A small firm builds machines to order, each for one customer: a vineyard, a forester, a builder or a fire brigade. These customers need a battery-electric tracked carrier, steered by radio. It takes loads or their own equipment where wheels bog down and nobody should ride along. It must pass between vine rows and travel empty on a light trailer.

This is a premium product. Buyers pay for pull and reliability, but few machines share any tooling.

It works in mud, dust, rain and hose water, and is repaired with hand tools. It must stop and hold itself when the radio fails or someone presses stop. A dead machine must be towable. People of up to 100 kg step on the covers over its tracks.

| Need | Target or limit |
|---|---|
| Volume | 40 a year |
| Payload | 1,800 kg |
| Load deck | at least 1,500 x 600 mm, at most 900 mm high |
| Overall size | at most 2,900 x 1,550 x 1,050 mm, with aerial |
| Empty mass | at most 2,400 kg |
| Drive power | 40 kW, 400 V system |
| Top speed | 20 km/h |
| Grade, laden: climb and hold | 60 % (31°) |
| Side slope, load centred 500 mm above deck | 30 % (17°) |
| Mean ground pressure, laden | at most 45 kPa |
| Clearance between the tracks | at least 200 mm |
| Work between charges | 6 h at 10 kW mean |
| Recharge, three-phase 400 V 32 A, CCS2 plug | at most 5 h |
| Recovery pull, on a 20 mm pin | 38 kN straight, 19 kN at 30° |
| Lashing points for M16 rings | at least 12, 10 kN each |

## Design

**1. What soil, slope and vine row ask**

I allow 2,000 kg empty, so 3,800 kg laden, or 37.3 kN.
- Climbing takes 37.3 × sin 31° = 19.2 kN, plus rolling drag.
- Three bogies a side put 1,670 mm of track on the ground. With 300 mm tracks the pressure is 37.3 / (2 × 1.67 × 0.30) = 37 kPa. Tracks 230 mm wide would give 49 kPa. Tracks 400 mm wide would make the machine 1,600 mm wide. Both fail.
- Turning on the spot at a friction of 0.7 takes 0.7 × 37.3 × 1.67 / (4 × 1.08) = 10 kN a track.

**2. The battery lies between the tracks**

The 82 kWh pack weighs 550 kg and measures 1,440 x 600 x 360 mm. Split lengthwise into two boxes above the tracks, whose tops run at 589 mm, it would reach 949 mm, above the deck limit. So it lies on the hull floor. The power units stand on a tray above it, and the deck closes the stack at 800 mm.

With the empty machine's centre of mass taken at 0.5 m and the load's at 1.3 m, the whole lies at 0.88 m. It tips over the outer wheels at atan(0.63 / 0.88) = 36°.

**3. One drive per track, with a shaft that pulls out**

A single motor would need a special steering gearbox. Two 20 kW motors steer by their speed difference, each through a bought 25:1 planetary reducer.

| Ratio | Rated pull, both tracks | Speed at 7,000 rpm |
|---|---|---|
| 20:1 | 17.8 kN, too little | 25 km/h |
| 25:1 | 22.2 kN | 20.3 km/h |
| 30:1 | 26.6 kN | 16.9 km/h, too slow |

Rated torque is 90 × 25 × 0.95 = 2,138 Nm at a radius of 192.5 mm. Peak is 3,088 Nm, or 16 kN a track, against the reducer's 3,200 Nm.

A sprocket bolted to the reducer would hang 182 mm out on the reducer's bearings, and could not be freed for towing. Instead the hub runs on two 32013 taper bearings on a hollow 42CrMo4 spindle. A splined shaft through it carries torque only, at 287 MPa shear in its 38 mm waist at peak. With the cap off, the shaft draws out and the track runs free.

Two 20 mm rings of wear steel with 22 teeth drive 11 track links a turn.

**4. Sprung bogies that keep their travel when laden**

Rigidly mounted bogies would pass each stone to the deck. Twelve separately sprung axles would need twice as many cranks. So each four-wheel bogie hangs on a bell crank, cut from 50 mm S355, which presses a coil spring inside the track frame.

- Spring: 17 mm wire, five working coils, 520 N/mm.
- Travel at the bogie pin: 36 mm up and 6 mm down.
- At full bump the coil alone would carry 16 × 80 / 148 = 8.6 kN, only 1.4 times the laden 6.2 kN. A polyurethane buffer adds 13 kN at 120 mm from the pivot, which makes 19 kN.
- The 25 mm bogie pin then bends at 9.5 kN × 20.5 mm / 1,534 mm³ = 127 MPa.

An apron on the inner frame plate stops the last axle before its wheel meets the idler.

**5. Track tension: soft for slack, solid for pull**

The sprockets are at the bow, so forward pull goes round the idlers: 1.9 × 16 = 30 kN a side. A spring of 177 N/mm would need 170 mm to carry that. It is therefore set to 6.2 kN and only takes up slack. After 3 mm the grease cylinder's foot meets a 25 mm plate and bears the pull. The cylinder is rated at 60 kN.

**6. Hull, recovery eye and deck**

The hull is welded from S355, with 8 mm sides and a 5 mm belly. Four 120 x 60 x 6 outriggers carry each track frame. Two of them sharing a full bump see 19,000 × 190 / 2 / 38,800 = 47 MPa.

The eye's tail is welded between two 25 x 50 mm posts, which taper to 25 x 25 mm on their way down to the belly. At 38 kN they bend above the stern deck at 38,000 × 98 / 20,833 = 179 MPa. The angled pull bends the 25 mm lug at 9,500 × 81 / 4,583 = 168 MPa.

Nine 50 x 50 x 6 bearers hold the aluminium deck. If two carry the whole payload at mid-span, they reach 105 MPa.

**7. Stopping, cooling and wiring**

- Stop button and radio contacts lie in series in a safety relay. The motors brake first. After 1.5 s the relay cuts the supply of contactors and spring brakes. Those hold 2 × 120 × 25 / 0.1925 = 31 kN against 19.2 kN.
- Glycol runs through pack, inverters, charger and motors to a radiator under the bow cowl. Shedding 4.3 kW into 0.24 m³/s warms the air by 15 K.
- Cables and hoses pass the bulkheads in split grommets. The control leads from stern to bow are clipped along one edge of the tray. None runs outside the hull and its covers.

**8. Making 40 a year with little tooling**

- Hull plates, bogie plates and covers: laser-cut, bent where needed, welded. The edges of large sheets are broken by hand.
- Deck sheets: punched and embossed with a tread pattern; the side sheets are then bent.
- Rails, brackets, outriggers and bearers: sawn from stock.
- Cranks: plasma-cut, with bores and spring face machined.
- Pins, axles, hubs, spindles and flanges: turned, with bearing seats ground where they need it.
- Tension blocks: milled.
- Bought: motors, reducers, brakes, pack, electrics, wheels, bearings, cylinders. The rubber tracks are made to order.

**9. Assembly and service**

1. Weld hull and track frames, ream the crank-pin holes in line, paint.
2. Push in each drive as a cartridge, then fit hub, sprocket, flange, shaft and cap.
3. Fit tensioners, idlers and return rollers, then springs, cranks and bogies.
4. Lower in the pack, then the tray, cooling and controls.
5. Lever on the tracks with the idlers drawn back, and pump them taut.
6. Fit fenders, cowl, lids and deck. Prove the stop circuit.

Track tension is set with a grease gun's hose from under the skirt. The service plug is pulled from outside. Bolted units come off with hand tools, but the 550 kg pack also needs a hoist and the pressed-in bushes and bearings a press, so repair by hand tools alone is only partly met; the buyer must be asked whether a workshop can do those two jobs.

**10. Check against the brief**

| Target | Verdict |
|---|---|
| Volume | suited to 40 a year; cost not yet worked out |
| Payload | met by calculation: two bearers alone reach 105 of S355's 355 MPa, and a laden bogie carries 6.2 kN of the 19 it takes at full bump; to be load-tested |
| Deck | met: 1,704 x 712 mm, 800 mm high; the panel in its middle is 570 wide, and the trims beside it lie 2 mm lower on the same bearers |
| Overall size | met: about 2,615 mm with idlers fully out, 1,400 wide, 910 high |
| Mass | 2,000 kg by design; to be weighed, may reach 2,100 |
| Power, speed | met: 2 x 20 kW at 400 V, 20.3 km/h on firm, level ground |
| Grade | pull met at rated torque while drag stays under 9 % of the load on the ground (7 % if the empty mass reaches 2,100 kg), and the brakes hold; that drag, and the tracks' grip, which must exceed 0.6, are to be tested |
| Side slope | met: tips at 36° on rigid ground |
| Ground pressure | met: 37 kPa |
| Clearance | met: 215 mm at the side plates and 250 under the belly, both about 11 mm less when laden |
| Work time | met on rated energy: 78 kWh at 95 % charge, 60 needed |
| Recharge | met: 82 / 22 = 3.7 h, about 4 with losses |
| Recovery pull | to be tested: posts and lug hold in bending by calculation, at 179 and 168 MPa against a yield of 345, but the stern's welds and plates, and the posts' twist at 30°, are not yet proven and must be worked out before the test |
| Lashing | 18 points; 10 kN each to be tested |
| Repair with hand tools | partly met: the pack also needs a hoist, and bushes and bearings a press |
| Stop, towing when dead, sealing, cooling, people on the track covers | to be tested |

The side plates' lower edges lie at 215 mm, which leaves 215 - 11 = 204 mm when laden. At 175 mm they would leave 164, and guard rollers that hang to 115 mm, to meet stones before the edges do, only 104. So there are no such rollers, and the bare 8 mm edges take the stones themselves.

Weak spots still open:
- Each idler wheel carries about 1,550 kg at peak pull and is rated at 1,700. Tension left in the slack run adds to that: if all 3.3 kN of the spring's tension stayed, it would be about 1,870 kg, above the rating. So before release the idler wheels need a higher rating, or the motors' peak must be held to about 115 Nm, unless measuring shows that the slack run keeps less than about 1.5 kN.
- The tracks are special, so an owner in a remote place should keep a spare.

design.py (build123d, millimetres) builds the pieces and their assembly, and ends with product, the parts list, where each made piece names the folder of its shop programs. Part 1 of 4:

FILE: design.py
"""Electric tracked carrier, 2600 x 1400 x 800: a welded hull on six sprung bogies, with two track drives.

x runs from the bow (sprockets) to the stern (idlers), z up from the ground. A size named _U is a distance
out from the centre plane; side is -1 on the left and +1 on the right.
"""

from functools import cache
from math import acos, atan2, cos, degrees, hypot, pi, radians, sin, tan

from build123d import *


SIDES = (-1, 1)
LEAD = 0.5  # lead-in chamfer
PRESS, SLIP, REGISTER = 0.04, 0.04, 0.08  # interference, running clearance, and the play of a centring spigot
HEAVY_PRESS, WELDED_PLAY = 0.06, 0.3  # interference of the bosses, and the play in a bore that has been welded round
S235, S355, C45, CRMO, WEAR = "mild steel S235", "structural steel S355", "steel C45", "alloy steel 42CrMo4", "wear steel 450 HB"
ALLOY, FOAM, SPRING_STEEL = "aluminium 5052-H32", "foam", "spring steel"

# Running gear
TRACK_U, TRACK_W, TRACK_T = 540, 300, 45
SPROCKET_X, SPROCKET_Z, SPROCKET_D = -1080, 355, 347
BOGIE_X0, BOGIE_PITCH, BOGIE_Z, AXLE_DX = -653, 670, 250, 165
BOGIE_X = [BOGIE_X0 + k * BOGIE_PITCH for k in range(3)]
ROAD_D, ROAD_RIM_D, IDLER_D, IDLER_RIM_D = 230, 208, 290, 240
ROAD_W, IDLER_W, RETURN_W = 50, 60, 58
AXLE_Z = TRACK_T + ROAD_D / 2
IDLER_X, IDLER_Z = 1106, 347
ROLLER_D = 180
RETURN_X, RETURN_Z, RETURN_RIBS = (-38, 805), 454, 10

# Track, 300 x 110 x 51: heights count inward from the face that the wheels run on, lengths along the cord
LINKS, CORD, SEAT_R, HEEL = 51, -28.5, 164, 24  # the runway's radius round the sprocket, and how far behind the last wheel the belt leaves the ground
CARCASS, RUNWAY_W, NIP = (-37, -11), 238, 1.5  # the wheels press into the runway by the nip
HORN_H, HORN_BASE, HORN_TIP, HORN_Y, HORN_PANEL = 42, (60, 22), (24, 14), 131, (6, 5)  # the sunk panel: its rim and depth
CLEAT_BASE, CLEAT_TIP, CLEAT_W, SIPES, SIPE = 66, 50, 270, (-12, 0, 12), (5, 6)
HINGE_SLOT, EDGE_POCKET = (4, 14), (38, 8, 3)
CORE_BASE, CORE_TIP, CORE_W = 26, 10, 92  # each link's steel cross bar seats in a root of the sprocket
WINDOW, WINDOW_W = ((76, 2), (68, -11), (22, -39)), 26  # between the bars, for the sprocket's teeth: length at each height

# Wheels, each on two bearings (ISO 15): outside diameter, width, and diameter of the inner ring
BEARING_BORE, WHEEL_BEARING, IDLER_BEARING = 25, (52, 15, 33.6), (62, 17, 36.6)  # 6205 and 6305
BEARING_SEAT, BEARING_GRIP = BEARING_BORE - 0.01, 0.02  # g6 and N7, as the outer ring turns
HUB_W, HUB_WALL, HUB_SHOULDER, SECTORS = 60, 6, 3, 12
SLEEVE_D, SLEEVE_L = 33, 120
WHEEL_DY = (SLEEVE_L + HUB_W) / 2
WASHER_D, WASHER_T, WASHER_STEP = 46, 4, 1
AXLE_THREAD, AXLE_PITCH, AXLE_STUD = 20, 1.5, 16
AXLE_KEY, AXLE_KEY_L, AXLE_KEY_DRILL = 10, 10, (10.2, 12)  # a hexagon socket in the inner end holds an axle while its nuts are turned
AXLE_SEAT_L = SLEEVE_L + 2 * HUB_W + 2

# Bogie
ROCK = (-21, 15)  # against its crank, whose swing tilts it by 6 degrees when laden; plus lifts the wheel that is farther from the pivot
CRADLE_W, CRADLE_Y, CRADLE_T, CRADLE_R = 90, 75, 10, 12
CRADLE_SHOULDER, CRADLE_KNEE, CRADLE_FLOOR, CRADLE_LEAN = 12, -67, -128, 20
CHEEK_T, CHEEK_Y, CHEEK_NOTCH = 8, 32, 38
HALVING = CHEEK_T + WELDED_PLAY, (CRADLE_FLOOR + CRADLE_T - CHEEK_NOTCH) / 2  # the slots in which web and cheeks cross: width, and where they meet
PIN_D, CAP_D, CAP_T, CAP_CIRCLE, CAP_SCREWS = 25, 60, 8, 44, 6
WEDGE_W, WEDGE_H, WEDGE_FOOT, WEDGE_T = 204, 56, 6, 12
WEDGE_BOLT, WEDGE_RING = 90, 34
BUSH_D, BUSH_L, BUSH_FLANGE_D, BUSH_FLANGE_T = 32, 30, 38, 4  # ISO 4379
BOSS_D, BOSS_SHOULDER_D, END_PLAY = 48, 53, 1
DUST_RING = 37.5, 5.3  # an O-ring (ISO 3601) round each bush's flange shuts the gap beside the boss

# Bell cranks and springs
LEG_W, CRANK_T = 50, 50
CRANK_WAY = (1, 1, -1)  # the side of its bogie on which each crank is pivoted
CRANK_ARM, CRANK_Z, CRANK_HUB_R, SPRING_ARM = 125, 355, 34, 80
CRANK_DROP = CRANK_Z - BOGIE_Z
DROOP, BUMP = 3, 15
SPRING_D, SPRING_WIRE, SPRING_COILS, SPRING_FITTED, SPRING_FREE = 86, 17, 5, 176, 186  # 520 N/mm
SEAT_D, SEAT_T, SEAT_SPIGOT, SEAT_STUB = 84, 8, (50, 12), (20, 11)
ROCKER_R, ROCKER_START = 80, SPRING_ARM - 10  # from this height up the crank's horn is crowned, so that its seat rocks and stays square to the spring
STUB_LAND, STUB_TIP, STUB_HOLE = 3, 14, (21, 16)  # a seat's stub tapers beyond its land, so that it can swing in the horn's hole
BUFFER_D, BUFFER_H, BUFFER_SHUT, BUFFER_DX = 50, 80, 56, 120  # a polyurethane helper spring, which takes up the payload and damps
HORN_BACK, HORN_TOP, STOP_D, STOP_DZ = 45, 112, 16, 95
STOP_DX = (HORN_BACK + STOP_D / 2 + STOP_DZ * sin(radians(DROOP))) / cos(radians(DROOP))
CRANK_CAP_T, CRANK_CAP_SCREWS = 5, 3

# Track frames and tensioners
FRAME_Y, FRAME_T, FRAME_CAP_T = 46, 8, 10
FRAME_X, FRAME_Z, FRAME_SLOPE_X = (-800, 1165), (325, 480), 860
APRON_FRONT, APRON_KEEL, STOP_LEAN, STOP_FACE = ((725, 325), (746, 292), (752, 260)), (965, 190), 30, (16, 26)  # of the inner plate
SPRING_PLATE_T, SPRING_PLATE_H = 12, FRAME_Z[1] - FRAME_Z[0]  # each spring's abutment is also a diaphragm behind an outrigger
OUTRIGGER_X, OUTRIGGER_Z, OUTRIGGER = (-705, -365, 340, 645), 395, (120, 60, 6)
BLOCK_L, BLOCK_Z, BLOCK_PLAY, RAM_RISE = 100, (-24, 48), 0.6, 17  # heights above the idler's axle
TENSION, TAKE_UP = (-70, 10), (-3, 18)  # travel of the grease cylinder's ram, and of its barrel on the take-up spring
TENSION_PLATE_X, TENSION_PLATE_T, TENSION_PLATE_H = 815, 25, 78
TAKE_UP_D, TAKE_UP_WIRE, TAKE_UP_COILS, TAKE_UP_FITTED, TAKE_UP_FREE = 78, 13, 6, 128, 163  # 177 N/mm, which stretches the track with 3.3 kN
CYLINDER_D, CYLINDER_BORE, CYLINDER_COLLAR, TAIL_D, TAIL_THREAD = 48, 36, (58, 7), 24, (20, 27)
RAM_D, RAM_NOSE, PISTON_L, GLAND_L, VALVE_THREAD = 30, (25, 24), 20, 24, (10, 10)
TAKE_UP_X = TENSION_PLATE_X + TENSION_PLATE_T
CYLINDER_X, CYLINDER_L, TAIL_SHANK = TAKE_UP_X - TAKE_UP[0], TAKE_UP_FITTED + TAKE_UP[0] + SEAT_T + CYLINDER_COLLAR[1], TENSION_PLATE_T + TAKE_UP[1] - TAKE_UP[0]
RAM_X, RAM_Z, RAM_SCREW_X = IDLER_X - BLOCK_L / 2, IDLER_Z + RAM_RISE, (RAM_NOSE[1] - BLOCK_L) / 2
GUIDE_X, GUIDE_T, GUIDE_LAND = (1000, 1160), 6, 8
BOGIE_PIN_L, CRANK_PIN_L = 2 * CRADLE_Y + 2, 2 * (FRAME_Y + FRAME_T) + 2

# Hull
HULL_U, SIDE_T, BELLY_T, BELLY_R, BULKHEAD_T, LID_T = 350, 8, 5, 8, 6, 8
INNER_U, OUTRIGGER_L = HULL_U - SIDE_T, TRACK_U - FRAME_Y - FRAME_T - HULL_U
BOW_X, STERN_X, BELLY_Z, GLACIS = -1222, 1138, 250, 85
KEEL = [(BOW_X, 300), (-1150, 215), (930, 215), (STERN_X, 240)]
BAY_X, BAY_Z, RIM_Z = (-866, 796), 730, 634
FLOOR_Z, LID_Z = BELLY_Z + BELLY_T, RIM_Z + LID_T
RAIL, PACK_RAIL, POST, LIMBER = (40, 10), (60, 15), (80, 30, 4), 15
BAY_LID_T, BAY_GASKET_T, BAY_SCREW_Y = 3, 3, (-240, -80, 80, 240)
RAIL_U, CROSS_RAIL_X = HULL_U - RAIL[0] / 2, (BAY_X[0] + RAIL[0] / 2, BAY_X[1] - RAIL[0] / 2)
DUCT_Y, DUCT_Z, DUCT_D, LOW_DUCT = (-200, 0, 200), 588, 80, (200, 380)
DUCTS = [*((y, DUCT_Z) for y in DUCT_Y), LOW_DUCT]
BREATHER_AT, BREATHER_D = (190, 590), 40
DRAIN_Y, DRAIN_Z = 280, 267
EYE_X, EYE_Z, EYE_D, EYE_HOLE = 1200, 740, 62, 22
EYE_T, EYE_TAIL_H, EYE_POST, EYE_WAIST_Z = 25, 44, (25, 50), 560  # the posts inside the hull: depth at the foot and from the waist up
EYE_POST_X, EYE_TAIL_Z, EYE_NOTCH = STERN_X - SIDE_T - EYE_POST[1], EYE_Z - EYE_D / 2 + EYE_TAIL_H / 2, 3 * EYE_T + 2 * WELDED_PLAY
TRANSOM_Z, TRANSOM_T, TRANSOM = 605, 12, (110, 35, 100)  # depth in the middle and at the ends, half length of the middle

# Gaskets of closed-cell EPDM foam are squeezed by a third, down to a limiter round each screw: bore, diameter, thickness
SMALL_LIMITER, LARGE_LIMITER = (6.4, 12, 1.6), (10.5, 20, 2)

# Fenders with skirts
SKIN_T, SKIN_R, SKIN_GAP = 3, 3, 3
FENDER_Z, FENDER_U, FENDER_CHAMFER = LID_Z + SKIN_T, (352, 700), 53
FENDER_X, TAIL_L, TAIL_DROOP, TAIL_RAKE = (-1069, 1124), 115, 23, 8
SKIRT_Z, SKIRT_X, SKIRT_CORNER = 330, (-903, 1128), 36
BRACKET_X = (-995, *range(-605, 676, 320), 1058)
BRACKET, BRACKET_L, FENDER_SCREW_U, FOOT_SCREW_U = (30, 20), 285, 615, 374

# Deck of five-bar tread plate
SKIN_U, DECK_Z, DECK_X, DECK_L, DECK_SKIRT = HULL_U + SKIN_GAP + SKIN_T, 798, -20, 1704, 152
TREAD_CELL, TREAD_BARS, TREAD_PITCH = (62, 50), 5, 12
TREAD_L, TREAD_W, TREAD_H, TREAD_SHORTEST = 60, 4, 1.2, 20  # embossed in plain sheet
TREAD_MARGIN, TREAD_ROW = (14, 9), 78
PANEL_T, PANEL_GAP, PANEL_SCREW_U, DECK_BORDER, BORDER_SCREW_U, KEY_HOLE = 5, 1, 150, 70, 304, 18
PANEL_TREAD = 1.5  # the thicker sheet on top takes the pattern so many times as large
PANEL, PANEL_Z = (DECK_L, 2 * (SKIN_U - DECK_BORDER - PANEL_GAP)), DECK_Z - SKIN_T + PANEL_T
BEARER, BEARER_PITCH = (50, 50, 6), 186
BEARER_X = [DECK_X + k * BEARER_PITCH for k in range(-4, 5)]
LASHING_U, LASHING_D, LASHING_L, LASHING_THREAD, LASHING_HOLE = 250, 25, 52, (16, 32, 40), 36  # flush sockets for M16 lashing rings or stakes

# Cowl
COWL_X, COWL_Z, COWL_CHAMFER = (-1175, -876), 797, 56
NOSE_Z, NOSE_RAKE, NOSE_TUCK, NOSE_R = 603, 30, 20, 60
BROW_R, BROW_LAP = 30, 5  # inner radius with which the nose rounds into the top, and the flat behind it
CROWN_X = COWL_X[0] + SKIN_T * tan(radians(NOSE_RAKE)) + (BROW_R + SKIN_T) * tan(radians(45 - NOSE_RAKE / 2))
NOSE_X = COWL_X[0] - (COWL_Z - SKIN_T - NOSE_Z) * tan(radians(NOSE_RAKE))
LIP_Z = NOSE_Z - (BOW_X - SKIN_T - NOSE_X) / tan(radians(NOSE_TUCK))
LIP_L, LIP_SCREW, COWL_HEM_Z, FOOT_U = 45, (220, 28), 520, 390
VENT, VENT_PITCH, VENT_ROWS, VENT_Y, BAFFLE_GAP = (132, 11), 17, 9, (-216, -72, 72, 216), 1.5

# End box and antenna
BOX_X, BOX_U, BOX_Z, BOX_CORNER = (836, STERN_X), 348, 775, 50
BOX_LID_T, BOX_LID_GAP, BOX_RIM, BOX_LID_SCREW_Y = 6, 1, (26, 10), (-270, -90, 90, 270)
BOX_RIM_Z = BOX_Z - BOX_LID_T - SMALL_LIMITER[2]
ANTENNA_X, ANTENNA_STUD, ANTENNA_BOSS = 968, 16, (66, 36, 22)
ANTENNA = [(152, 0), (152, 10, 8), (132, 24, 10), (110, 24), (106, 36, 8), (76, 45, 20), (54, 45), (50, 52), (30, 60), (22, 68), (13, 72), (11, 135, 5)]
STOP_BUTTON_AT, STOP_BUTTON_HOLE = (200, 712), 22.5  # IEC 60947-5-1

# Track drives
TEETH, TOOTH_ROOT_D, TOOTH_TIP_W, TOOTH_GAP_W, RING_T, FIRST_TOOTH = 22, 297, 10, 16, 20, -90
SLOTS, SLOT_CIRCLE, SLOT_W, SLOT_ARC = 9, 212, 22, 14
FLANGE_D, FLANGE_T, FLANGE_CIRCLE, FLANGE_SCREWS, BOSS_CAP_D, HUB_CAP_T = 170, 14, 140, 7, 115, 7
COLLAR_W, BARREL_D, HUB_WAIST, HUB_U = 40, 114, 90, 463
BARREL_L = RING_T - 1  # the hub ends inside the outer ring, so that the flange clamps the ring alone
FLANGE_U = TRACK_U + COLLAR_W / 2 + RING_T
FLANGE_BOSS, FLANGE_SPIGOT, FLANGE_RECESS, CAP_THREAD = 54, 9, (88, 4), (72, 2, 13)
TAPER_BORE, TAPER_D, TAPER_W, TAPER_CUP_W, TAPER_U = 65, 100, 23, 17.5, (476, 542)  # 32013 (ISO 355)
TAPER_SEAT, CUP_SEAT, LOCKNUT_PITCH = TAPER_BORE - 0.01, TAPER_D - PRESS, 2  # the cups turn, and sit tight
SEAL_BORE, SEAL_W, LOCKNUT_D, LOCKNUT_T, LOCKNUT_SLOT = 75, 12, 85, 12, (3, 7)  # KM13 (ISO 2982)
TAB_WASHER, KEYWAY = (79, 92, 1.5), (8, 3.5, 24)  # MB13 (ISO 2982), and the spindle's keyway for it: width, depth, length
PAD_D, PAD_T, SPIGOT_D, SPIGOT_L, PAD_CIRCLE, PLATE_T = 256, 20, 196, 12, 226, 20
PLATE_U = HULL_U + PAD_T
SPINDLE_U, SPINDLE_END_U = PLATE_U + PLATE_T, FLANGE_U + 2
SPINDLE_FLANGE, SPINDLE_CIRCLE, SPINDLE_BORE, PILOT_D, PILOT_L = (138, 18), 112, 50, 80, 10
DRIVE_SCREWS, REDUCER_CIRCLE, MOTOR_CIRCLE, BRAKE_CIRCLE, ENCODER_CIRCLE = 8, 168, 174, 132, 70
DOWEL_D, DOWEL_SLIP, HUB_DOWEL, REDUCER_DOWEL = 10, 0.1, (80, 8), (40, 16)  # coiled pins, ISO 8748: length, and reach into flange or reducer
SPLINE_D, SPLINE_MODULE, SPLINE_TEETH, SPLINE_ANGLE, SPLINE_SHIFT = 48, 2, 22, 20, 0.8  # involute spline JIS D 2001 48 x 22 x 2, flank fit
SPLINE_TIP, SPLINE_PILOT, SPLINE_ROOT = (SPLINE_D - k * SPLINE_MODULE for k in (0.2, 2, 2.9))  # a full-depth hob cuts the root 0.5 deeper than the standard asks
SPLINE_L, SPLINE_PLAY, SPLINE_LEAD, WAIST_D = 42, 0.1, 3, 38  # teeth and sockets are chamfered past their roots
FLANGE_FLOOR, HOB_RUN_OUT, SHAFT_THREAD = FLANGE_BOSS - CAP_THREAD[2] - 3, 20, (16, 26, 34)
DRIVE_D, REDUCER_L, MOTOR_L, MOTOR_JACKET_L, BRAKE_D, BRAKE_L, ENCODER_L = 190, 120, 160, 113, 150, 48, 24
REDUCER_U = PLATE_U - SPIGOT_L
MOTOR_U = REDUCER_U - REDUCER_L
BRAKE_U = MOTOR_U - MOTOR_L
ENCODER_U = BRAKE_U - BRAKE_L
SHAFT_U = (REDUCER_U - 38, FLANGE_U + FLANGE_BOSS - CAP_THREAD[2])
RATIO, GEAR_EFFICIENCY, MOTOR_RATED, MOTOR_PEAK, MOTOR_RPM = 25, 0.95, 90, 130, 7000
ROTOR_D = 134
O_RING_CORD, O_RING_GROOVE = 3, (4, 2.4)  # ISO 3601
CAP_SEAL_BORE = CAP_THREAD[0] - 3 + 2 * O_RING_GROOVE[1]

# Battery, power tray, bow hatch and control plate
PACK_X, PACK, PACK_FOOT, PACK_SCREW_Y = -35, (1440, 600, 360), (40, 12), (-240, -60, 60, 240)
PACK_Z = FLOOR_Z + PACK_RAIL[1]
PACK_SCREW_DX = PACK[0] / 2 + 22
TRAY, TRAY_STAND, TRAY_HOLE, TRAY_SCREWS = (1420, 590, 6), 6, 10, [(x, y) for x in (-690, 0, 690) for y in (-275, 275)]  # coarse holes (ISO 273)
TRAY_Z = PACK_Z + PACK[2] + TRAY_STAND + TRAY[2]
CLIP_X, LOOM_Y, CLIP_BORE, CLIP_W, CLIP_T, CLIP_REACH = range(-600, 601, 240), 260, 20, 15, 2, 21  # DIN 3016
LOOM_RISE = CLIP_BORE / 2 + CLIP_T + 0.5
HATCH_X, HATCH, HATCH_LAND, GASKET_T = (BOW_X + BAY_X[0]) / 2, (336, 680, 6), 32, 2.5
HATCH_Z = LID_Z + SMALL_LIMITER[2] + HATCH[2]
HATCH_SCREWS = [(x, y) for x in (-153, 153) for y in (-325, -110, 110, 325)]
HATCH_DUCTS, CONTROL_DUCTS, SMALL_DUCT_D = [(90, -10)], [(0, 205), (-50, -232)], 60
CONTROL_X, CONTROL, CONTROL_LAND = 985, (230, 590, 6), 25
CONTROL_Z = LID_Z + CONTROL[2]
CONTROL_SCREWS = [(x, y) for x in (-103, 103) for y in (-283, 283)]
BOARD, BOARD_Y, STANDOFF_D, STANDOFF_L = (180, 110, 1.6), 28, 4.2, 12
BOARD_SCREWS = [(x, y) for x in (-85, 0, 85) for y in (-50, 50)]
BOARD_Z = LID_Z + STANDOFF_L
BOARD_PLUGS = {"supply": (-76, 35), "stop": (-44, 40), "left brake": (-18, 40), "right brake": (2, 40), "contactors": (22, 40), "pump": (50, 40), "fans": (74, 40),
               "radio": (-46, -44), "tilt": (-22, -44), "charge": (30, -44), "bus": (56, -44)}
PEG_D, SUPPLY_PEGS = 3, [(BOARD_PLUGS["supply"][0] + side * 6.2, BOARD_PLUGS["supply"][1] - 3.2) for side in SIDES]  # of its Mega-Fit header
INLET_AT, PORT, PORT_SCREWS = (-180, 520), (80, 120), (104, 144)  # CCS2 (IEC 62196-3); the service plug sits in a like opening
STERN_PORTS, PORT_X = (INLET_AT, LOW_DUCT), STERN_X + SMALL_LIMITER[2]
SWITCH_AT, SWITCH_D, SWITCH_SCREWS, SWITCH_RING = (200, 520), 46, 80, 56
EARTH_AT, EARTH_FOOT, LUG_T, LUG_L = (-60, 520), 3, 1.5, 30

# Bought housings: middle of the underside, size, and sockets as (end along x, y, z, diameter)
FOOT_L, FOOT_T, SOCKET_L = 18, 6, 16
UNITS = {
    "Inverter": ([(-540, side * 160, TRAY_Z) for side in SIDES], (240, 170, 85),
                 {"motor": (-1, 0, 45, 34), "encoder": (-1, 50, 62, 16), "water": (-1, -50, 34, 20), "dc": (1, 0, 45, 32), "bus": (1, 50, 62, 16), "return": (1, -50, 34, 20)}),
    "Distribution box": ([(-110, 0, TRAY_Z)], (240, 400, 92),
                         {"plus": (-1, -22, 40, 28), "minus": (-1, 22, 40, 28), "pack bus": (-1, 0, 72, 16), "left": (-1, -160, 45, 32), "right": (-1, 160, 45, 32),
                          "left bus": (-1, -110, 62, 16), "right bus": (-1, 110, 70, 16), "charger": (1, -105, 45, 28), "charger bus": (1, -55, 62, 16),
                          "fast plus": (1, 10, 30, 30), "fast minus": (1, 10, 66, 30), "converter": (1, 150, 36, 22), "bus": (1, 95, 76, 16), "coils": (1, 65, 76, 16)}),
    "Charger": ([(395, -135, TRAY_Z)], (410, 240, 92),
                {"dc": (-1, 30, 45, 28), "bus": (-1, 80, 62, 16), "water": (-1, -80, 34, 20), "return": (-1, -35, 70, 20), "ac": (1, -45, 40, 32)}),
    "Converter": ([(235, 150, TRAY_Z)], (170, 150, 60), {"in": (-1, 0, 36, 22), "out": (1, 0, 36, 22)}),
    "Buffer battery": ([(520, 150, TRAY_Z)], (200, 170, 64), {"in": (-1, 0, 36, 22), "out": (1, 30, 36, 22)}),
    "Radiator": ([(-1110, 0, HATCH_Z)], (56, 580, 132), {"in": (1, 260, 95, 20), "out": (1, -260, 40, 20), "fans": (1, 256, 22, 12)}),
    "Pump": ([(-960, -263, HATCH_Z)], (90, 110, 105), {"in": (-1, 3, 40, 20)}),
    "Receiver": ([(CONTROL_X - 15, -155, CONTROL_Z)], (110, 80, 36), {"data": (-1, 22, 20, 12), "aerial": (1, -22, 20, 10), "stop": (1, 22, 20, 12)}),
    "Safety relay": ([(CONTROL_X - 15, 125, CONTROL_Z)], (110, 64, 40), {"board": (-1, -20, 24, 16), "button": (1, 20, 24, 12), "radio": (1, -20, 24, 12)}),
    "Charge controller": ([(CONTROL_X + 40, -236, CONTROL_Z)], (70, 70, 44), {"inlet": (-1, -16, 30, 14), "bus": (-1, 20, 30, 12)}),
    "Tilt sensor": ([(CONTROL_X + 30, -72, CONTROL_Z)], (40, 46, 24), {"data": (1, 0, 15, 10)}),
}

# Standard fasteners: head diameter (or across flats), head height, key
SOCKET_HEAD = {3: (5.5, 3, 2.5), 4: (7, 4, 3), 5: (8.5, 5, 4), 6: (10, 6, 5), 8: (13, 8, 6), 10: (16, 10, 8), 12: (18, 12, 10), 16: (24, 16, 14)}
BUTTON_HEAD = {6: (10.5, 3.3, 4), 8: (14, 4.4, 5)}
HEX_HEAD = {12: (18, 7.5)}
CLEAR = {3: 3.2, 4: 4.5, 5: 5.5, 6: 6.6, 8: 9, 10: 11, 12: 13, 16: 17, 24: 24.5}
THIN_NUT_T, SINK_D = 10, 2.24 * 6  # ISO 4035 M20, and the head of ISO 10642 M6


# ---------------------------------------------------------------- features


def polar(r, angle, x=0, y=0):
    return x + r * cos(radians(angle)), y + r * sin(radians(angle))


def circle(d, count, start=0):
    return [polar(d / 2, start + k * 360 / count) for k in range(count)]


def corners(length, width):
    return [(x * length / 2, y * width / 2) for x in SIDES for y in SIDES]


def outline(*points, corner=fillet):
    """A sketch through corners (x, y), or (x, y, size) for one that is rounded or chamfered."""
    with BuildSketch() as sketch:
        Polygon(*(p[:2] for p in points), align=None)
        for size in sorted({p[2] for p in points if len(p) > 2}):
            corner([sketch.vertices().sort_by_distance((*p[:2], 0))[0] for p in points if p[2:] == (size,)], size)
    return sketch.sketch


def both_ways(*points):
    """The right half of an outline, with its mirror image."""
    return [*points, *((-p[0], *p[1:]) for p in reversed(points))]


def spun(*points, corner=chamfer, mode=Mode.ADD):
    """Revolves a half section about Z. Corners are (diameter, z) or (diameter, z, chamfer)."""
    revolve(Plane.XZ * outline(*((p[0] / 2, *p[1:]) for p in points), corner=corner), Axis.Z, mode=mode)


def rounds(d, z0, z1, at=((0, 0),), on=Plane.XY, mode=Mode.ADD):
    with BuildSketch(on.offset(min(z0, z1))) as sketch:
        with Locations(*at):
            Circle(d / 2)
    extrude(sketch.sketch, abs(z1 - z0), dir=on.z_dir, mode=mode)


def holes(d, z0, z1, at=((0, 0),), on=Plane.XY):
    rounds(d, z0, z1, at, on, Mode.SUBTRACT)


def blind_holes(d, z0, z1, at):
    """Drilled upward from z0, with the drill's cone."""
    holes(d, z0, z1, at)
    with Locations(*((x, y, z1) for x, y in at)):
        Cone(d / 2, 0, 0.3 * d, align=(Align.CENTER, Align.CENTER, Align.MIN), mode=Mode.SUBTRACT)


def slab(length, width, z0, z1, at=((0, 0),), r=0, on=Plane.XY, mode=Mode.ADD):
    with BuildSketch(on.offset(z0)) as sketch:
        with Locations(*at):
            if 2 * r == width:
                SlotOverall(length, width)
            elif r:
                RectangleRounded(length, width, r)
            else:
                Rectangle(length, width)
    extrude(sketch.sketch, z1 - z0, dir=on.z_dir, mode=mode)


def hexagon(flats, z0, z1, mode=Mode.ADD):
    with BuildSketch(Plane.XY.offset(z0)) as sketch:
        RegularPolygon(flats / 2, 6, major_radius=False)
    extrude(sketch.sketch, z1 - z0, mode=mode)


def keyed(d, z0, z1, mode=Mode.ADD):
    """A shaft end with its parallel key (DIN 6885), or the bore that takes it."""
    with BuildSketch(Plane.XY.offset(z0)) as sketch:
        Circle(d / 2)
        Rectangle(d / 3, 0.62 * d, align=(Align.CENTER, Align.MIN))
    extrude(sketch.sketch, z1 - z0, mode=mode)


def tube(width, height, wall, length):
    """Rectangular hollow section (EN 10219) along Z."""
    slab(width, height, 0, length, r=1.5 * wall)
    slab(width - 2 * wall, height - 2 * wall, 0, length, r=wall / 2, mode=Mode.SUBTRACT)


def panel(plane, t, *points):
    extrude(plane * outline(*points), t, dir=plane.z_dir)


def setback(angle, t=SKIN_T, r=SKIN_R):
    """From the outer corner of a bend to where its radius starts."""
    return (r + t) * tan(radians(angle / 2))


def fold(plane, angle, y, x0, x1, t=SKIN_T, r=SKIN_R):
    """Bends the sheet on plane along its line y, from x0 to x1, and gives the plane of the next panel."""
    at = plane.from_local_coords
    hinge = Axis(at((0, y, t + r if angle > 0 else -r)), plane.x_dir * (1 if angle > 0 else -1))
    revolve(Face(Wire.make_polygon([at(p) for p in ((x0, y, 0), (x1, y, 0), (x1, y, t), (x0, y, t))])), hinge, abs(angle))
    swing = Axis((0, 0, 0), hinge.direction), abs(angle)
    return Plane(hinge.position + (at((0, y, 0)) - hinge.position).rotate(*swing), plane.x_dir, plane.z_dir.rotate(*swing))


def swung(plane, angle):
    """The same plane, turned about its normal."""
    return Plane(plane.origin, plane.x_dir.rotate(Axis((0, 0, 0), plane.z_dir), angle), plane.z_dir)


ROOF = Plane((0, 0, 0), (1, 0, 0), (0, 0, -1))  # the outer face of a cover, with the sheet below it


def spline_flanks(root=SPLINE_ROOT, tip=SPLINE_TIP, play=0.0, steps=3):
    """For each tooth of the involute spline, the points up one flank and down the other."""
    pitch_d, pressure = SPLINE_MODULE * SPLINE_TEETH, radians(SPLINE_ANGLE)
    involute = lambda a: tan(a) - a
    thick = SPLINE_MODULE * (pi / 2 + 2 * SPLINE_SHIFT * tan(pressure)) + play
    levels = [root + (tip - root) * k / steps for k in range(steps + 1)]
    half = [degrees(thick / pitch_d + involute(pressure) - involute(acos(pitch_d * cos(pressure) / d))) for d in levels]
    return [[[polar(d / 2, k * 360 / SPLINE_TEETH + way * h) for d, h in zip(levels, half)][::-way] for way in SIDES] for k in range(SPLINE_TEETH)]


def spline_socket():
    return [p for tooth in spline_flanks(SPLINE_PILOT + SPLINE_PLAY, SPLINE_D, SPLINE_PLAY) for flank in tooth for p in flank]


# ---------------------------------------------------------------- hull


def make_hull_side():
    with BuildPart() as side:
        panel(Plane.XY, SIDE_T, (BOW_X, RIM_Z), *((*p, 60) for p in KEEL[:-1]), KEEL[-1], (STERN_X, RIM_Z),
              (BAY_X[1], RIM_Z), (BAY_X[1], BAY_Z), (BAY_X[0], BAY_Z), (BAY_X[0], RIM_Z))
        holes(SPIGOT_D + 2, 0, SIDE_T, [(SPROCKET_X, SPROCKET_Z)])
        holes(BREATHER_D + 0.5, 0, SIDE_T, [BREATHER_AT])
    return side.part


def make_belly():
    """Floor, glacis and bow wall in one plate."""
    back, span = setback(45, BELLY_T, BELLY_R), (-INNER_U, INNER_U)
    strip = lambda plane, y0, y1: panel(plane, BELLY_T, *both_ways((INNER_U, y0), (INNER_U, y1)))
    with BuildPart() as belly:
        floor, toe = swung(Plane.XY, 90), -BOW_X - GLACIS - back
        strip(floor, SIDE_T - STERN_X, toe)
        glacis, slant = fold(floor, 45, toe, *span, BELLY_T, BELLY_R), GLACIS / sin(pi / 4) - 2 * back
        strip(glacis, 0, slant)
        bow = fold(glacis, 45, slant, *span, BELLY_T, BELLY_R)
        strip(bow, 0, RIM_Z - BELLY_Z - GLACIS - back)
        holes(CLEAR[8], 0, BELLY_T, [(y * LIP_SCREW[0], LIP_Z - LIP_SCREW[1] - BELLY_Z - GLACIS - back) for y in SIDES], bow)
    return belly.part


def make_stern_plate():
    with BuildPart() as plate:
        panel(Plane.XY, SIDE_T, *both_ways((INNER_U, BELLY_Z), (INNER_U, RIM_Z)))
        slab(PORT[0] + 2, PORT[1] + 2, 0, SIDE_T, STERN_PORTS, 20, mode=Mode.SUBTRACT)
        holes(SWITCH_D + 1, 0, SIDE_T, [SWITCH_AT])
        holes(6, 0, SIDE_T, port_screws() + switch_screws())
        holes(20, 0, SIDE_T, [(y * DRAIN_Y, DRAIN_Z) for y in SIDES])
    return plate.part


def port_screws():
    return [(y + dy, z + dz) for y, z in STERN_PORTS for dy, dz in corners(*PORT_SCREWS)]


def switch_screws():
    return [(SWITCH_AT[0] + y, SWITCH_AT[1]) for y, _ in circle(SWITCH_SCREWS, 2)]


def make_port_gasket():
    with BuildPart() as gasket:
        slab(*(size + FOOT_L + 4 for size in PORT_SCREWS), 0, GASKET_T, r=11)
        slab(PORT[0] + 2, PORT[1] + 2, 0, GASKET_T, r=20, mode=Mode.SUBTRACT)
        holes(SMALL_LIMITER[1] + 0.5, 0, GASKET_T, corners(*PORT_SCREWS))
    return gasket.part


def make_transom():
    """Lies across the inside of the stern plate, and leads the eye's pull into the hull's sides."""
    deep, end, middle = TRANSOM
    with BuildPart() as rib:
        panel(Plane.XY, TRANSOM_T, *both_ways((INNER_U, 0), (INNER_U, end), (middle, deep, 60)))
        slab(EYE_NOTCH, 2 * EYE_POST[1], 0, TRANSOM_T, mode=Mode.SUBTRACT)
    return rib.part


def make_bulkhead():
    with BuildPart() as plate:
        panel(Plane.XY, BULKHEAD_T, *both_ways((INNER_U - LIMBER, FLOOR_Z), (INNER_U, FLOOR_Z + LIMBER), (INNER_U, BAY_Z)))
        holes(DUCT_D, 0, BULKHEAD_T, DUCTS)
    return plate.part


def make_hull_post():
    """Stands inside the hull behind each outrigger, and leads its moment into belly and deck bearers."""
    with BuildPart() as post:
        tube(*POST, BAY_Z - FLOOR_Z)
        holes(8, POST[1] / 2 - POST[2], POST[1] / 2, [(0, LIMBER)], Plane.XZ)  # vent and drain
    return post.part


def make_hull_rail():
    with BuildPart() as rail:
        slab(BAY_X[1] - BAY_X[0], RAIL[0], 0, RAIL[1], [(sum(BAY_X) / 2, 0)])
        holes(10, 0, RAIL[1], [(x, 0) for x in BEARER_X])
    return rail.part


def make_cross_rail():
    with BuildPart() as rail:
        slab(RAIL[0], 2 * (HULL_U - RAIL[0]), 0, RAIL[1])
        holes(10, 0, RAIL[1], [(0, y) for y in BAY_SCREW_Y])
    return rail.part


def make_pack_rail():
    with BuildPart() as rail:
        slab(PACK_RAIL[0], PACK[1], 0, PACK_RAIL[1])
        holes(12, 0, PACK_RAIL[1], [(0, y) for y in PACK_SCREW_Y])
    return rail.part


def make_bow_deck():
    with BuildPart() as deck:
        slab(BAY_X[0] - BOW_X, 2 * HULL_U, 0, LID_T)
        slab(HATCH[0] - 2 * HATCH_LAND, HATCH[1] - 2 * HATCH_LAND, 0, LID_T, r=20, mode=Mode.SUBTRACT)
        holes(6, 0, LID_T, HATCH_SCREWS)
    return deck.part


def make_stern_deck():
    with BuildPart() as deck:
        panel(Plane.XY, LID_T, *((x - CONTROL_X, y * HULL_U) for x, y in ((BAY_X[1], -1), (STERN_X, -1), (STERN_X, 1), (BAY_X[1], 1))))
        slab(CONTROL[0] - 2 * CONTROL_LAND, CONTROL[1] - 2 * CONTROL_LAND, 0, LID_T, r=20, mode=Mode.SUBTRACT)
        holes(6, 0, LID_T, CONTROL_SCREWS)
        slab(2 * EYE_POST[1], EYE_NOTCH, 0, LID_T, [(EYE_POST_X - CONTROL_X, 0)], mode=Mode.SUBTRACT)
    return deck.part


def make_eye():
    """A lug on the end box. Its tail passes through the wall, and is welded between the two posts."""
    tail, wall, r = EYE_POST_X - EYE_X, BOX_X[1] - EYE_X, EYE_D / 2
    with BuildPart() as eye:
        panel(Plane.XY, EYE_T, (tail, -r, 3), (0, -r), (0, r), (wall, r), (wall, EYE_TAIL_H - r), (tail, EYE_TAIL_H - r, 3))
        rounds(EYE_D, 0, EYE_T)
        holes(EYE_HOLE, 0, EYE_T)
    return eye.part


def make_eye_cheek():
    """A post inside the stern plate, from the belly up into the end box, which takes the eye's pull"""
    (foot, deep), top = EYE_POST, EYE_TAIL_Z + EYE_TAIL_H / 2
    with BuildPart() as cheek:
        panel(Plane.XY, EYE_T, (deep - foot, FLOOR_Z), (deep - SIDE_T, FLOOR_Z), (deep, FLOOR_Z + SIDE_T), (deep, top, 3), (0, top, 3), (0, EYE_WAIST_Z, 60))
    return cheek.part


def make_drive_pad():
    with BuildPart() as pad:
        spun((SPIGOT_D, 0), (PAD_D, 0), (PAD_D, PAD_T, 1), (SPIGOT_D, PAD_T, 1))
        holes(12, 0, PAD_T, circle(PAD_CIRCLE, DRIVE_SCREWS))
    return pad.part


def make_outrigger():
    with BuildPart() as arm:
        tube(*OUTRIGGER, OUTRIGGER_L)
        holes(8, OUTRIGGER[1] / 2 - OUTRIGGER[2], OUTRIGGER[1] / 2, [(0, OUTRIGGER[1])], Plane.XZ)  # vent and drain
    return arm.part


def make_fender_bracket():
    with BuildPart() as bracket:
        slab(*BRACKET, 0, BRACKET_L)
        holes(8, -BRACKET[1] / 2, BRACKET[1] / 2, [(0, u - HULL_U) for u in (FOOT_SCREW_U, FENDER_SCREW_U)], Plane.XZ)
    return bracket.part


# ---------------------------------------------------------------- track frames

CRANK_X = [x + way * CRANK_ARM for x, way in zip(BOGIE_X, CRANK_WAY)]
STOP_AT = [(x - way * STOP_DX, CRANK_Z + STOP_DZ) for x, way in zip(CRANK_X, CRANK_WAY)]
BUFFER_X = [x - way * BUFFER_DX for x, way in zip(CRANK_X, CRANK_WAY)]
GUIDE_Z = [IDLER_Z + z + way * (GUIDE_T + GUIDE_LAND) for z, way in zip(BLOCK_Z, SIDES)]
IDLER_TRAVEL = [ram + spring for ram, spring in zip(TENSION, TAKE_UP)]


def apron():
    """The inner plate reaches down behind the last wheel. Where bump and rock add up, that axle's sleeve meets it before the wheel reaches the idler."""
    rocked = polar(hypot(AXLE_DX, BOGIE_Z - AXLE_Z), ROCK[1] + degrees(atan2(AXLE_Z - BOGIE_Z, AXLE_DX)), BOGIE_X[2], BOGIE_Z)
    touch = polar(SLEEVE_D / 2 + LEAD, STOP_LEAN, *rocked)
    face = [polar(length, STOP_LEAN - way * 90, *touch) for length, way in zip(STOP_FACE, SIDES)]
    return [*((*p, 15) for p in APRON_FRONT), *((*p, 10) for p in face), (*APRON_KEEL, 30)]


def frame_cheek(*lower_edge):
    top, reach, slot = FRAME_Z[1] + FRAME_CAP_T, IDLER_TRAVEL[1] - IDLER_TRAVEL[0], SLEEVE_D + 3
    panel(Plane.XY, FRAME_T, (FRAME_X[0], FRAME_Z[0], 20), *lower_edge, (FRAME_X[1], GUIDE_Z[0], 4), (FRAME_X[1], GUIDE_Z[1], 4), (FRAME_SLOPE_X, top), (FRAME_X[0], top, 10))
    holes(PIN_D, 0, FRAME_T, [(x, CRANK_Z) for x in CRANK_X])
    holes(SLEEVE_D + 0.3, 0, FRAME_T, [(x, RETURN_Z) for x in RETURN_X])
    slab(reach + slot, slot, 0, FRAME_T, [(IDLER_X + sum(IDLER_TRAVEL) / 2, IDLER_Z)], slot / 2, mode=Mode.SUBTRACT)


def make_outer_cheek():
    with BuildPart() as cheek:
        frame_cheek((GUIDE_X[0] - 3 * GUIDE_LAND, FRAME_Z[0], 10), (GUIDE_X[0] - GUIDE_LAND, GUIDE_Z[0], 10))
        holes(6, 0, FRAME_T, [(x + dx, CRANK_Z + dz) for x in CRANK_X for dx, dz in circle(CAP_CIRCLE, CRANK_CAP_SCREWS, 90)])
        holes(STOP_D + 0.3, 0, FRAME_T, STOP_AT)
    return cheek.part


def make_inner_cheek():
    with BuildPart() as cheek:
        frame_cheek(*apron())
        holes(12, 0, FRAME_T, STOP_AT)
    return cheek.part


def make_frame_cap():
    with BuildPart() as cap:
        slab(FRAME_SLOPE_X - FRAME_X[0] - 10, 2 * FRAME_Y, 0, FRAME_CAP_T, [((FRAME_SLOPE_X + FRAME_X[0] + 10) / 2, 0)])
        holes(10, 0, FRAME_CAP_T, [(x, 0) for x in BUFFER_X])
    return cap.part


def make_spring_plate():
    top = FRAME_Z[1] - CRANK_Z - SPRING_ARM
    with BuildPart() as plate:
        panel(Plane.XY, SPRING_PLATE_T, *both_ways((FRAME_Y, top - SPRING_PLATE_H), (FRAME_Y, top)))
        holes(STUB_HOLE[0], 0, SPRING_PLATE_T)
    return plate.part


def make_tension_plate():
    with BuildPart() as plate:
        slab(2 * FRAME_Y, TENSION_PLATE_H, 0, TENSION_PLATE_T)
        holes(CLEAR[TAIL_D], 0, TENSION_PLATE_T)
    return plate.part


def make_guide_plate():
    with BuildPart() as plate:
        slab(GUIDE_X[1] - GUIDE_X[0], 2 * FRAME_Y, 0, GUIDE_T)
    return plate.part


def make_tension_block():
    """The idler's sleeve lies along Y at the origin; the ram's nose comes in from -X, a little higher. A set screw holds each."""
    half_l, half_w, (low, high) = BLOCK_L / 2, FRAME_Y - BLOCK_PLAY / 2, (z - way * BLOCK_PLAY / 2 for z, way in zip(BLOCK_Z, SIDES))
    with BuildPart() as block:
        slab(BLOCK_L, 2 * half_w, low, high)
        chamfer(block.edges().filter_by(Axis.Z), 3)
        holes(SLEEVE_D, -half_w, half_w, on=Plane.XZ)
        holes(RAM_NOSE[0], -half_l, RAM_NOSE[1] + 2 - half_l, [(0, RAM_RISE)], Plane.YZ)
        holes(10, 0, half_l, on=Plane.YZ)
        holes(10, RAM_RISE, high, [(RAM_SCREW_X, 0)])
    return block.part


def make_take_up_spring():
    with BuildPart() as spring:
        rounds(TAKE_UP_D, 0, TAKE_UP_FITTED)
        holes(TAKE_UP_D - 2 * TAKE_UP_WIRE, 0, TAKE_UP_FITTED)
    return spring.part


def make_take_up_seat():
    with BuildPart() as seat:
        rounds(TAKE_UP_D, 0, SEAT_T)
        holes(CYLINDER_D + 0.5, 0, SEAT_T)
    return seat.part


# ---------------------------------------------------------------- suspension


def make_crank():
    """Pivot at the origin, leg toward -X. The back of the arm leans on the buffer as soon as it rises, and lies flat on it at full bump."""
    heel, toe = -CRANK_ARM - LEG_W / 2, -CRANK_ARM + LEG_W / 2
    back = lambda x: (FRAME_Z[1] - BUFFER_SHUT - CRANK_Z) / cos(radians(BUMP)) + x * tan(radians(BUMP))
    with BuildPart() as crank:
        with BuildSketch(Plane.XY.offset(-CRANK_T / 2)) as shape:
            add(outline((heel, -CRANK_DROP), (toe, -CRANK_DROP), (toe, -CRANK_HUB_R, 8), (0, -CRANK_HUB_R), (0, HORN_TOP),
                        (-HORN_BACK, HORN_TOP, 10), (-HORN_BACK, back(-HORN_BACK), 8), (heel, back(heel), 10)))
            Circle(CRANK_HUB_R)
            with Locations((-CRANK_ARM, -CRANK_DROP)):
                Circle(CAP_D / 2 + 1)
            with BuildLine():
                crown = CenterArc((-ROCKER_R, ROCKER_START), ROCKER_R, 0, 45)
                Polyline(crown @ 0, (0, (crown @ 1).Y), crown @ 1)
            make_face(mode=Mode.SUBTRACT)
        extrude(amount=CRANK_T)
        holes(BOSS_D, -CRANK_T / 2, CRANK_T / 2, [(0, 0), (-CRANK_ARM, -CRANK_DROP)])
        holes(CLEAR[12], -CRANK_T / 2, CRANK_T / 2, [(-CRANK_ARM, WEDGE_BOLT - CRANK_DROP)])
        holes(STUB_HOLE[0], -STUB_HOLE[1], 0, [(SPRING_ARM, 0)], Plane.YZ)
    return crank.part


def boss_half(room):
    return room - END_PLAY / 2 - BUSH_FLANGE_T


def boss(room, shoulder):
    half = boss_half(room)
    spun((BUSH_D, -half, LEAD), (BOSS_D + HEAVY_PRESS, -half, 1), (BOSS_D + HEAVY_PRESS, shoulder), (BOSS_SHOULDER_D, shoulder), (BOSS_SHOULDER_D, half, LEAD), (BUSH_D, half, LEAD))


def make_crank_boss():
    with BuildPart() as part:
        boss(FRAME_Y, CRANK_T / 2)
    return part.part


def make_bogie_boss():
    with BuildPart() as part:
        boss(CRADLE_Y - CRADLE_T, CRANK_T / 2 + WEDGE_T)
    return part.part


def flanged_pin(length, cap, screw, count, start):
    spun((0, -length), (PIN_D - SLIP, -length, 1), (PIN_D - SLIP, 0), (CAP_D, 0), (CAP_D, cap, 1), (0, cap))
    holes(CLEAR[screw], 0, cap, circle(CAP_CIRCLE, count, start))


def make_bogie_pin():
    with BuildPart() as pin:
        flanged_pin(BOGIE_PIN_L, CAP_T, 8, CAP_SCREWS, 0)
    return pin.part


def make_crank_pin():
    with BuildPart() as pin:
        flanged_pin(CRANK_PIN_L, CRANK_CAP_T, 6, CRANK_CAP_SCREWS, 90)
    return pin.part


def make_spring_seat():
    (spigot, high), (stub, deep) = SEAT_SPIGOT, SEAT_STUB
    with BuildPart() as seat:
        spun((0, -deep), (STUB_TIP, -deep), (stub, -STUB_LAND), (stub, 0), (SEAT_D, 0), (SEAT_D, SEAT_T), (spigot, SEAT_T), (spigot, SEAT_T + high, 4), (0, SEAT_T + high))
    return seat.part


def make_spring():
    with BuildPart() as spring:
        rounds(SPRING_D, 0, SPRING_FITTED)
        holes(SPRING_D - 2 * SPRING_WIRE, 0, SPRING_FITTED)
    return spring.part


def make_rock_stop():
    """The wedge behind each leg, on which the bogie's inner cheek ends its swing."""
    with BuildPart() as wedge:
        panel(Plane.XY, WEDGE_T, *both_ways((WEDGE_RING - 1, WEDGE_FOOT), (WEDGE_W / 2, WEDGE_FOOT), (WEDGE_W / 2, WEDGE_FOOT + 5), (LEG_W / 2, WEDGE_H, 6), (LEG_W / 2, WEDGE_BOLT + 20, 12)))
        rounds(2 * WEDGE_RING, 0, WEDGE_T)
        holes(BOSS_D + 0.4, 0, WEDGE_T)
        holes(CLEAR[12], 0, WEDGE_T, [(0, WEDGE_BOLT)])
    return wedge.part

def make_cradle():
    """The pin lies along Y at the origin; the ear toward -Y takes its screws."""
    steep, sizes = 90 - CRADLE_LEAN, (CRADLE_T, CRADLE_R)
    rise, half = CRADLE_KNEE - CRADLE_FLOOR, CRADLE_W / 2
    floor_y = CRADLE_Y - rise * tan(radians(CRADLE_LEAN)) - setback(steep, *sizes)
    slant = rise / cos(radians(CRADLE_LEAN)) - setback(steep, *sizes) - setback(CRADLE_LEAN, *sizes)
    pin = -CRADLE_KNEE - setback(CRADLE_LEAN, *sizes)
    with BuildPart() as cradle:
        floor = Plane.XY.offset(CRADLE_FLOOR)
        panel(floor, CRADLE_T, *both_ways((half, -floor_y), (half, floor_y)))
        for turn in (0, 180):
            flank = fold(swung(floor, turn), steep, floor_y, -half, half, *sizes)
            panel(flank, CRADLE_T, *both_ways((half, 0), (half, slant)))
            ear = fold(flank, CRADLE_LEAN, slant, -half, half, *sizes)
            panel(ear, CRADLE_T, *both_ways((half, 0), (half, pin + CRADLE_SHOULDER, 3)))
            rounds(CAP_D + 2, 0, CRADLE_T, [(0, pin)], ear)
            holes(PIN_D, 0, CRADLE_T, [(0, pin)], ear)
        holes(8, 0, CRADLE_T, [(x, pin + y) for x, y in circle(CAP_CIRCLE, CAP_SCREWS)], ear)
    return cradle.part


def make_bogie_cheek():
    """The crank's pivot lies toward +X. Each upper edge meets the wedge at one end of the swing."""
    floor, axle = CRADLE_FLOOR + CRADLE_T, AXLE_Z - BOGIE_Z
    end, shoulder = AXLE_DX + axle - floor, WEDGE_W / 2

    def half(way, rock):
        edge = lambda x: WEDGE_FOOT / cos(radians(rock)) - x * tan(radians(rock))
        points = (end, floor, 26), (end, axle + 16, 26), (shoulder, edge(shoulder), 10), (CHEEK_NOTCH, edge(CHEEK_NOTCH), 3), (CHEEK_NOTCH, -CHEEK_NOTCH, 20)
        return [(way * x, z, r) for x, z, r in points[::way]]

    with BuildPart() as cheek:
        panel(Plane.XY, CHEEK_T, *half(1, -ROCK[0]), *half(-1, ROCK[1]))
        holes(SLEEVE_D + 0.3, 0, CHEEK_T, [(way * AXLE_DX, axle) for way in SIDES])
        slab(HALVING[0], HALVING[1] - floor, 0, CHEEK_T, [(0, (HALVING[1] + floor) / 2)], mode=Mode.SUBTRACT)
    return cheek.part


def make_bogie_web():
    """Stands across the cradle, and braces its ears against the side thrust of skid steering"""
    floor, ear, knee = CRADLE_FLOOR + CRADLE_T, CRADLE_Y - CRADLE_T, CRADLE_KNEE + CRADLE_T * tan(radians(CRADLE_LEAN / 2))
    with BuildPart() as web:
        panel(Plane.XY, CHEEK_T, *both_ways((ear - (knee - floor) * tan(radians(CRADLE_LEAN)), floor, CRADLE_R + 1), (ear, knee, CRADLE_R + 1), (ear, -CHEEK_NOTCH)))
        slab(HALVING[0], -CHEEK_NOTCH - HALVING[1], 0, CHEEK_T, [(way * CHEEK_Y, (HALVING[1] - CHEEK_NOTCH) / 2) for way in SIDES], mode=Mode.SUBTRACT)
    return web.part


def make_axle_sleeve():
    with BuildPart() as sleeve:
        spun(*((d, way * SLEEVE_L / 2, LEAD) for d, way in ((BEARING_BORE, -1), (SLEEVE_D - SLIP, -1), (SLEEVE_D - SLIP, 1), (BEARING_BORE, 1))))
    return sleeve.part


def stud(z, way):
    """The M20 end of an axle, from the shoulder of its bearing seat at z."""
    return [(BEARING_SEAT, z, LEAD), (AXLE_THREAD, z), (AXLE_THREAD, z + way * AXLE_STUD, 1.5), (0, z + way * AXLE_STUD)]


def key_socket(z):
    """Drilled and broached, upward from z."""
    blind_holes(AXLE_KEY_DRILL[0], z, z + AXLE_KEY_DRILL[1], [(0, 0)])
    hexagon(AXLE_KEY, z, z + AXLE_KEY_L, Mode.SUBTRACT)


def make_axle():
    with BuildPart() as axle:
        spun(*stud(-AXLE_SEAT_L / 2, -1)[::-1], *stud(AXLE_SEAT_L / 2, 1))
        key_socket(-AXLE_SEAT_L / 2 - AXLE_STUD)
    return axle.part


def spacer_tube(bearing):
    half = HUB_W / 2 - bearing[1]
    spun((BEARING_BORE + 1, -half), (SLEEVE_D - 1, -half), (SLEEVE_D - 1, half), (BEARING_BORE + 1, half))


def make_wheel_spacer():
    with BuildPart() as spacer:
        spacer_tube(WHEEL_BEARING)
    return spacer.part


def make_idler_spacer():
    with BuildPart() as spacer:
        spacer_tube(IDLER_BEARING)
    return spacer.part


def make_wheel_washer():
    """Its step bears on the inner ring alone, and its brim shields the bearing's seal."""
    with BuildPart() as washer:
        spun((BEARING_BORE + 0.2, 0), (SLEEVE_D, 0), (SLEEVE_D, WASHER_STEP), (WASHER_D, WASHER_STEP), (WASHER_D, WASHER_T), (BEARING_BORE + 0.2, WASHER_T))
    return washer.part


# ---------------------------------------------------------------- track drives


def o_ring_groove(d, z):
    """The corners of a groove in diameter d, about z."""
    width, depth = O_RING_GROOVE
    return [(d, z - width / 2), (d - 2 * depth, z - width / 2), (d - 2 * depth, z + width / 2), (d, z + width / 2)]


HUB_DOWELS = [polar(FLANGE_CIRCLE / 2, 90 + k * 720 / FLANGE_SCREWS) for k in (-1, 0, 1)]  # they carry the torque, and keep both rings' teeth in line
REDUCER_DOWELS, PLATE_DOWEL_DEPTH = circle(REDUCER_CIRCLE, 4), REDUCER_DOWEL[0] - REDUCER_DOWEL[1] + 1


def make_drive_plate():
    spigot = SPIGOT_D - WELDED_PLAY
    with BuildPart() as plate:
        spun((PILOT_D, -SPIGOT_L, LEAD), (spigot, -SPIGOT_L, 1), *o_ring_groove(spigot, -SPIGOT_L / 2), (spigot, 0), (PAD_D, 0), (PAD_D, PLATE_T, 1), (PILOT_D, PLATE_T, 1))
        holes(CLEAR[12], 0, PLATE_T, circle(PAD_CIRCLE, DRIVE_SCREWS))
        holes(CLEAR[10], -SPIGOT_L, PLATE_T, circle(REDUCER_CIRCLE, DRIVE_SCREWS, 22.5))
        holes(12, -SPIGOT_L, PLATE_T, circle(SPINDLE_CIRCLE, DRIVE_SCREWS))
        blind_holes(DOWEL_D, -SPIGOT_L, PLATE_DOWEL_DEPTH - SPIGOT_L, REDUCER_DOWELS)
    return plate.part


def make_spindle():
    (flange, thick), seat = SPINDLE_FLANGE, TAPER_SEAT
    land, shoulder, end = (u - SPINDLE_U for u in (TAPER_U[0] - 2 * SEAL_W, TAPER_U[0], SPINDLE_END_U))
    with BuildPart() as spindle:
        spun((SPINDLE_BORE, -PILOT_L, LEAD), (PILOT_D - REGISTER, -PILOT_L, 1), (PILOT_D - REGISTER, 0), (flange, 0), (flange, thick, 1), (PILOT_D + 8, thick),
             (SEAL_BORE + 2, land), (SEAL_BORE, land), (SEAL_BORE, shoulder, 1), (seat, shoulder), (seat, end, 1.5), (SPINDLE_BORE, end, LEAD))
        holes(CLEAR[12], 0, thick, circle(SPINDLE_CIRCLE, DRIVE_SCREWS))
        wide, deep, long = KEYWAY
        slab(2 * long, wide, seat / 2 - deep, seat / 2, [(end, 0)], wide / 2, Plane.ZX, Mode.SUBTRACT)
    return spindle.part


def make_hub():
    """The middle of the track is at z = 0."""
    inner, outer, half = HUB_U - TRACK_U, COLLAR_W / 2 + BARREL_L, COLLAR_W / 2
    stops = TAPER_U[0] + TAPER_W - TRACK_U, TAPER_U[1] - TRACK_U
    with BuildPart() as hub:
        spun((CUP_SEAT, inner, 1), (BARREL_D, inner, 1), (BARREL_D, -half), (FLANGE_D, -half), (FLANGE_D, half, 1), (BARREL_D, half), (BARREL_D, outer, 1), (CUP_SEAT, outer, 1),
             (CUP_SEAT, stops[1]), (HUB_WAIST, stops[1]), (HUB_WAIST, stops[0]), (CUP_SEAT, stops[0]))
        holes(12, -half, half, circle(FLANGE_CIRCLE, FLANGE_SCREWS, -90))
        holes(DOWEL_D, -half, half, HUB_DOWELS)
    return hub.part


def make_sprocket_ring():
    pitch, tip, gap = 360 / TEETH, degrees(TOOTH_TIP_W / SPROCKET_D), degrees(TOOTH_GAP_W / TOOTH_ROOT_D)
    tooth = [(TOOTH_ROOT_D, gap - pitch / 2, 9), (SPROCKET_D, -tip, 5), (SPROCKET_D, tip, 5), (TOOTH_ROOT_D, pitch / 2 - gap, 9)]
    with BuildPart() as ring:
        panel(Plane.XY, RING_T, *((*polar(d / 2, k * pitch + angle + FIRST_TOOTH), r) for k in range(TEETH) for d, angle, r in tooth))
        with BuildSketch():
            with PolarLocations(0, SLOTS, -90):
                SlotArc(Edge.make_circle(SLOT_CIRCLE / 2, start_angle=-SLOT_ARC / 2, end_angle=SLOT_ARC / 2), SLOT_W)
        extrude(amount=RING_T, mode=Mode.SUBTRACT)
        holes(BARREL_D + 0.4, 0, RING_T)
        holes(CLEAR[12], 0, RING_T, circle(FLANGE_CIRCLE, FLANGE_SCREWS, -90))
        holes(DOWEL_D + DOWEL_SLIP, 0, RING_T, HUB_DOWELS)
    return ring.part


def make_drive_flange():
    (recess, deep), (thread, pitch, _), spigot = FLANGE_RECESS, CAP_THREAD, CUP_SEAT - REGISTER
    floor, root, land = FLANGE_FLOOR, SPLINE_PILOT + SPLINE_PLAY, FLANGE_BOSS - O_RING_GROOVE[0]
    with BuildPart() as flange:
        spun((recess, -FLANGE_SPIGOT), (spigot, -FLANGE_SPIGOT, LEAD), *o_ring_groove(spigot, -FLANGE_SPIGOT / 2), (spigot, 0), (FLANGE_D, 0), (FLANGE_D, FLANGE_T, 1), (BOSS_CAP_D, FLANGE_T),
             (BOSS_CAP_D, FLANGE_BOSS, LEAD), (CAP_SEAL_BORE, FLANGE_BOSS, LEAD), (CAP_SEAL_BORE, land), (thread, land),
             (thread, floor + 2 * pitch), (thread + 1, floor + 2 * pitch), (thread + 1, floor), (root, floor, SPLINE_LEAD), (root, deep, SPLINE_LEAD), (recess, deep))
        extrude(outline(*spline_socket()), FLANGE_BOSS, mode=Mode.SUBTRACT)
        holes(CLEAR[12], 0, FLANGE_T, circle(FLANGE_CIRCLE, FLANGE_SCREWS, -90))
        blind_holes(DOWEL_D + DOWEL_SLIP, 0, HUB_DOWEL[1] + LEAD, HUB_DOWELS)
    return flange.part


def make_hub_cap():
    """Spun on by hand, and locked by its screw to the splined shaft. With the cap off, the shaft draws out and the track runs free for towing."""
    thread, pitch, length = CAP_THREAD
    with BuildPart() as cap:
        spun((CLEAR[16], -length), (thread, -length, 1.5), (thread, -2 * pitch), (thread - 3, -2 * pitch), (thread - 3, 0), (BOSS_CAP_D, 0), (BOSS_CAP_D, HUB_CAP_T, 1.5), (CLEAR[16], HUB_CAP_T))
    return cap.part


def make_drive_shaft():
    length, tips, (screw, tapped, drilled) = SHAFT_U[1] - SHAFT_U[0], SPLINE_TIP, SHAFT_THREAD
    run_out, flanks = HOB_RUN_OUT, [flank for tooth in spline_flanks(tip=SPLINE_D) for flank in tooth]
    with BuildPart() as shaft:
        spun((0, 0), (tips, 0, SPLINE_LEAD), (tips, SPLINE_L), (WAIST_D, SPLINE_L + run_out), (WAIST_D, length - SPLINE_L - run_out), (tips, length - SPLINE_L), (tips, length, SPLINE_LEAD), (0, length))
        with BuildSketch():
            with BuildLine():
                for flank, following in zip(flanks, flanks[1:] + flanks[:1]):
                    Spline(*flank)
                    Line(flank[-1], following[0])
            make_face()
        extrude(amount=length, mode=Mode.INTERSECT)
        holes(screw, length - tapped, length)
        holes(screw - 2, length - drilled, length)
    return shaft.part
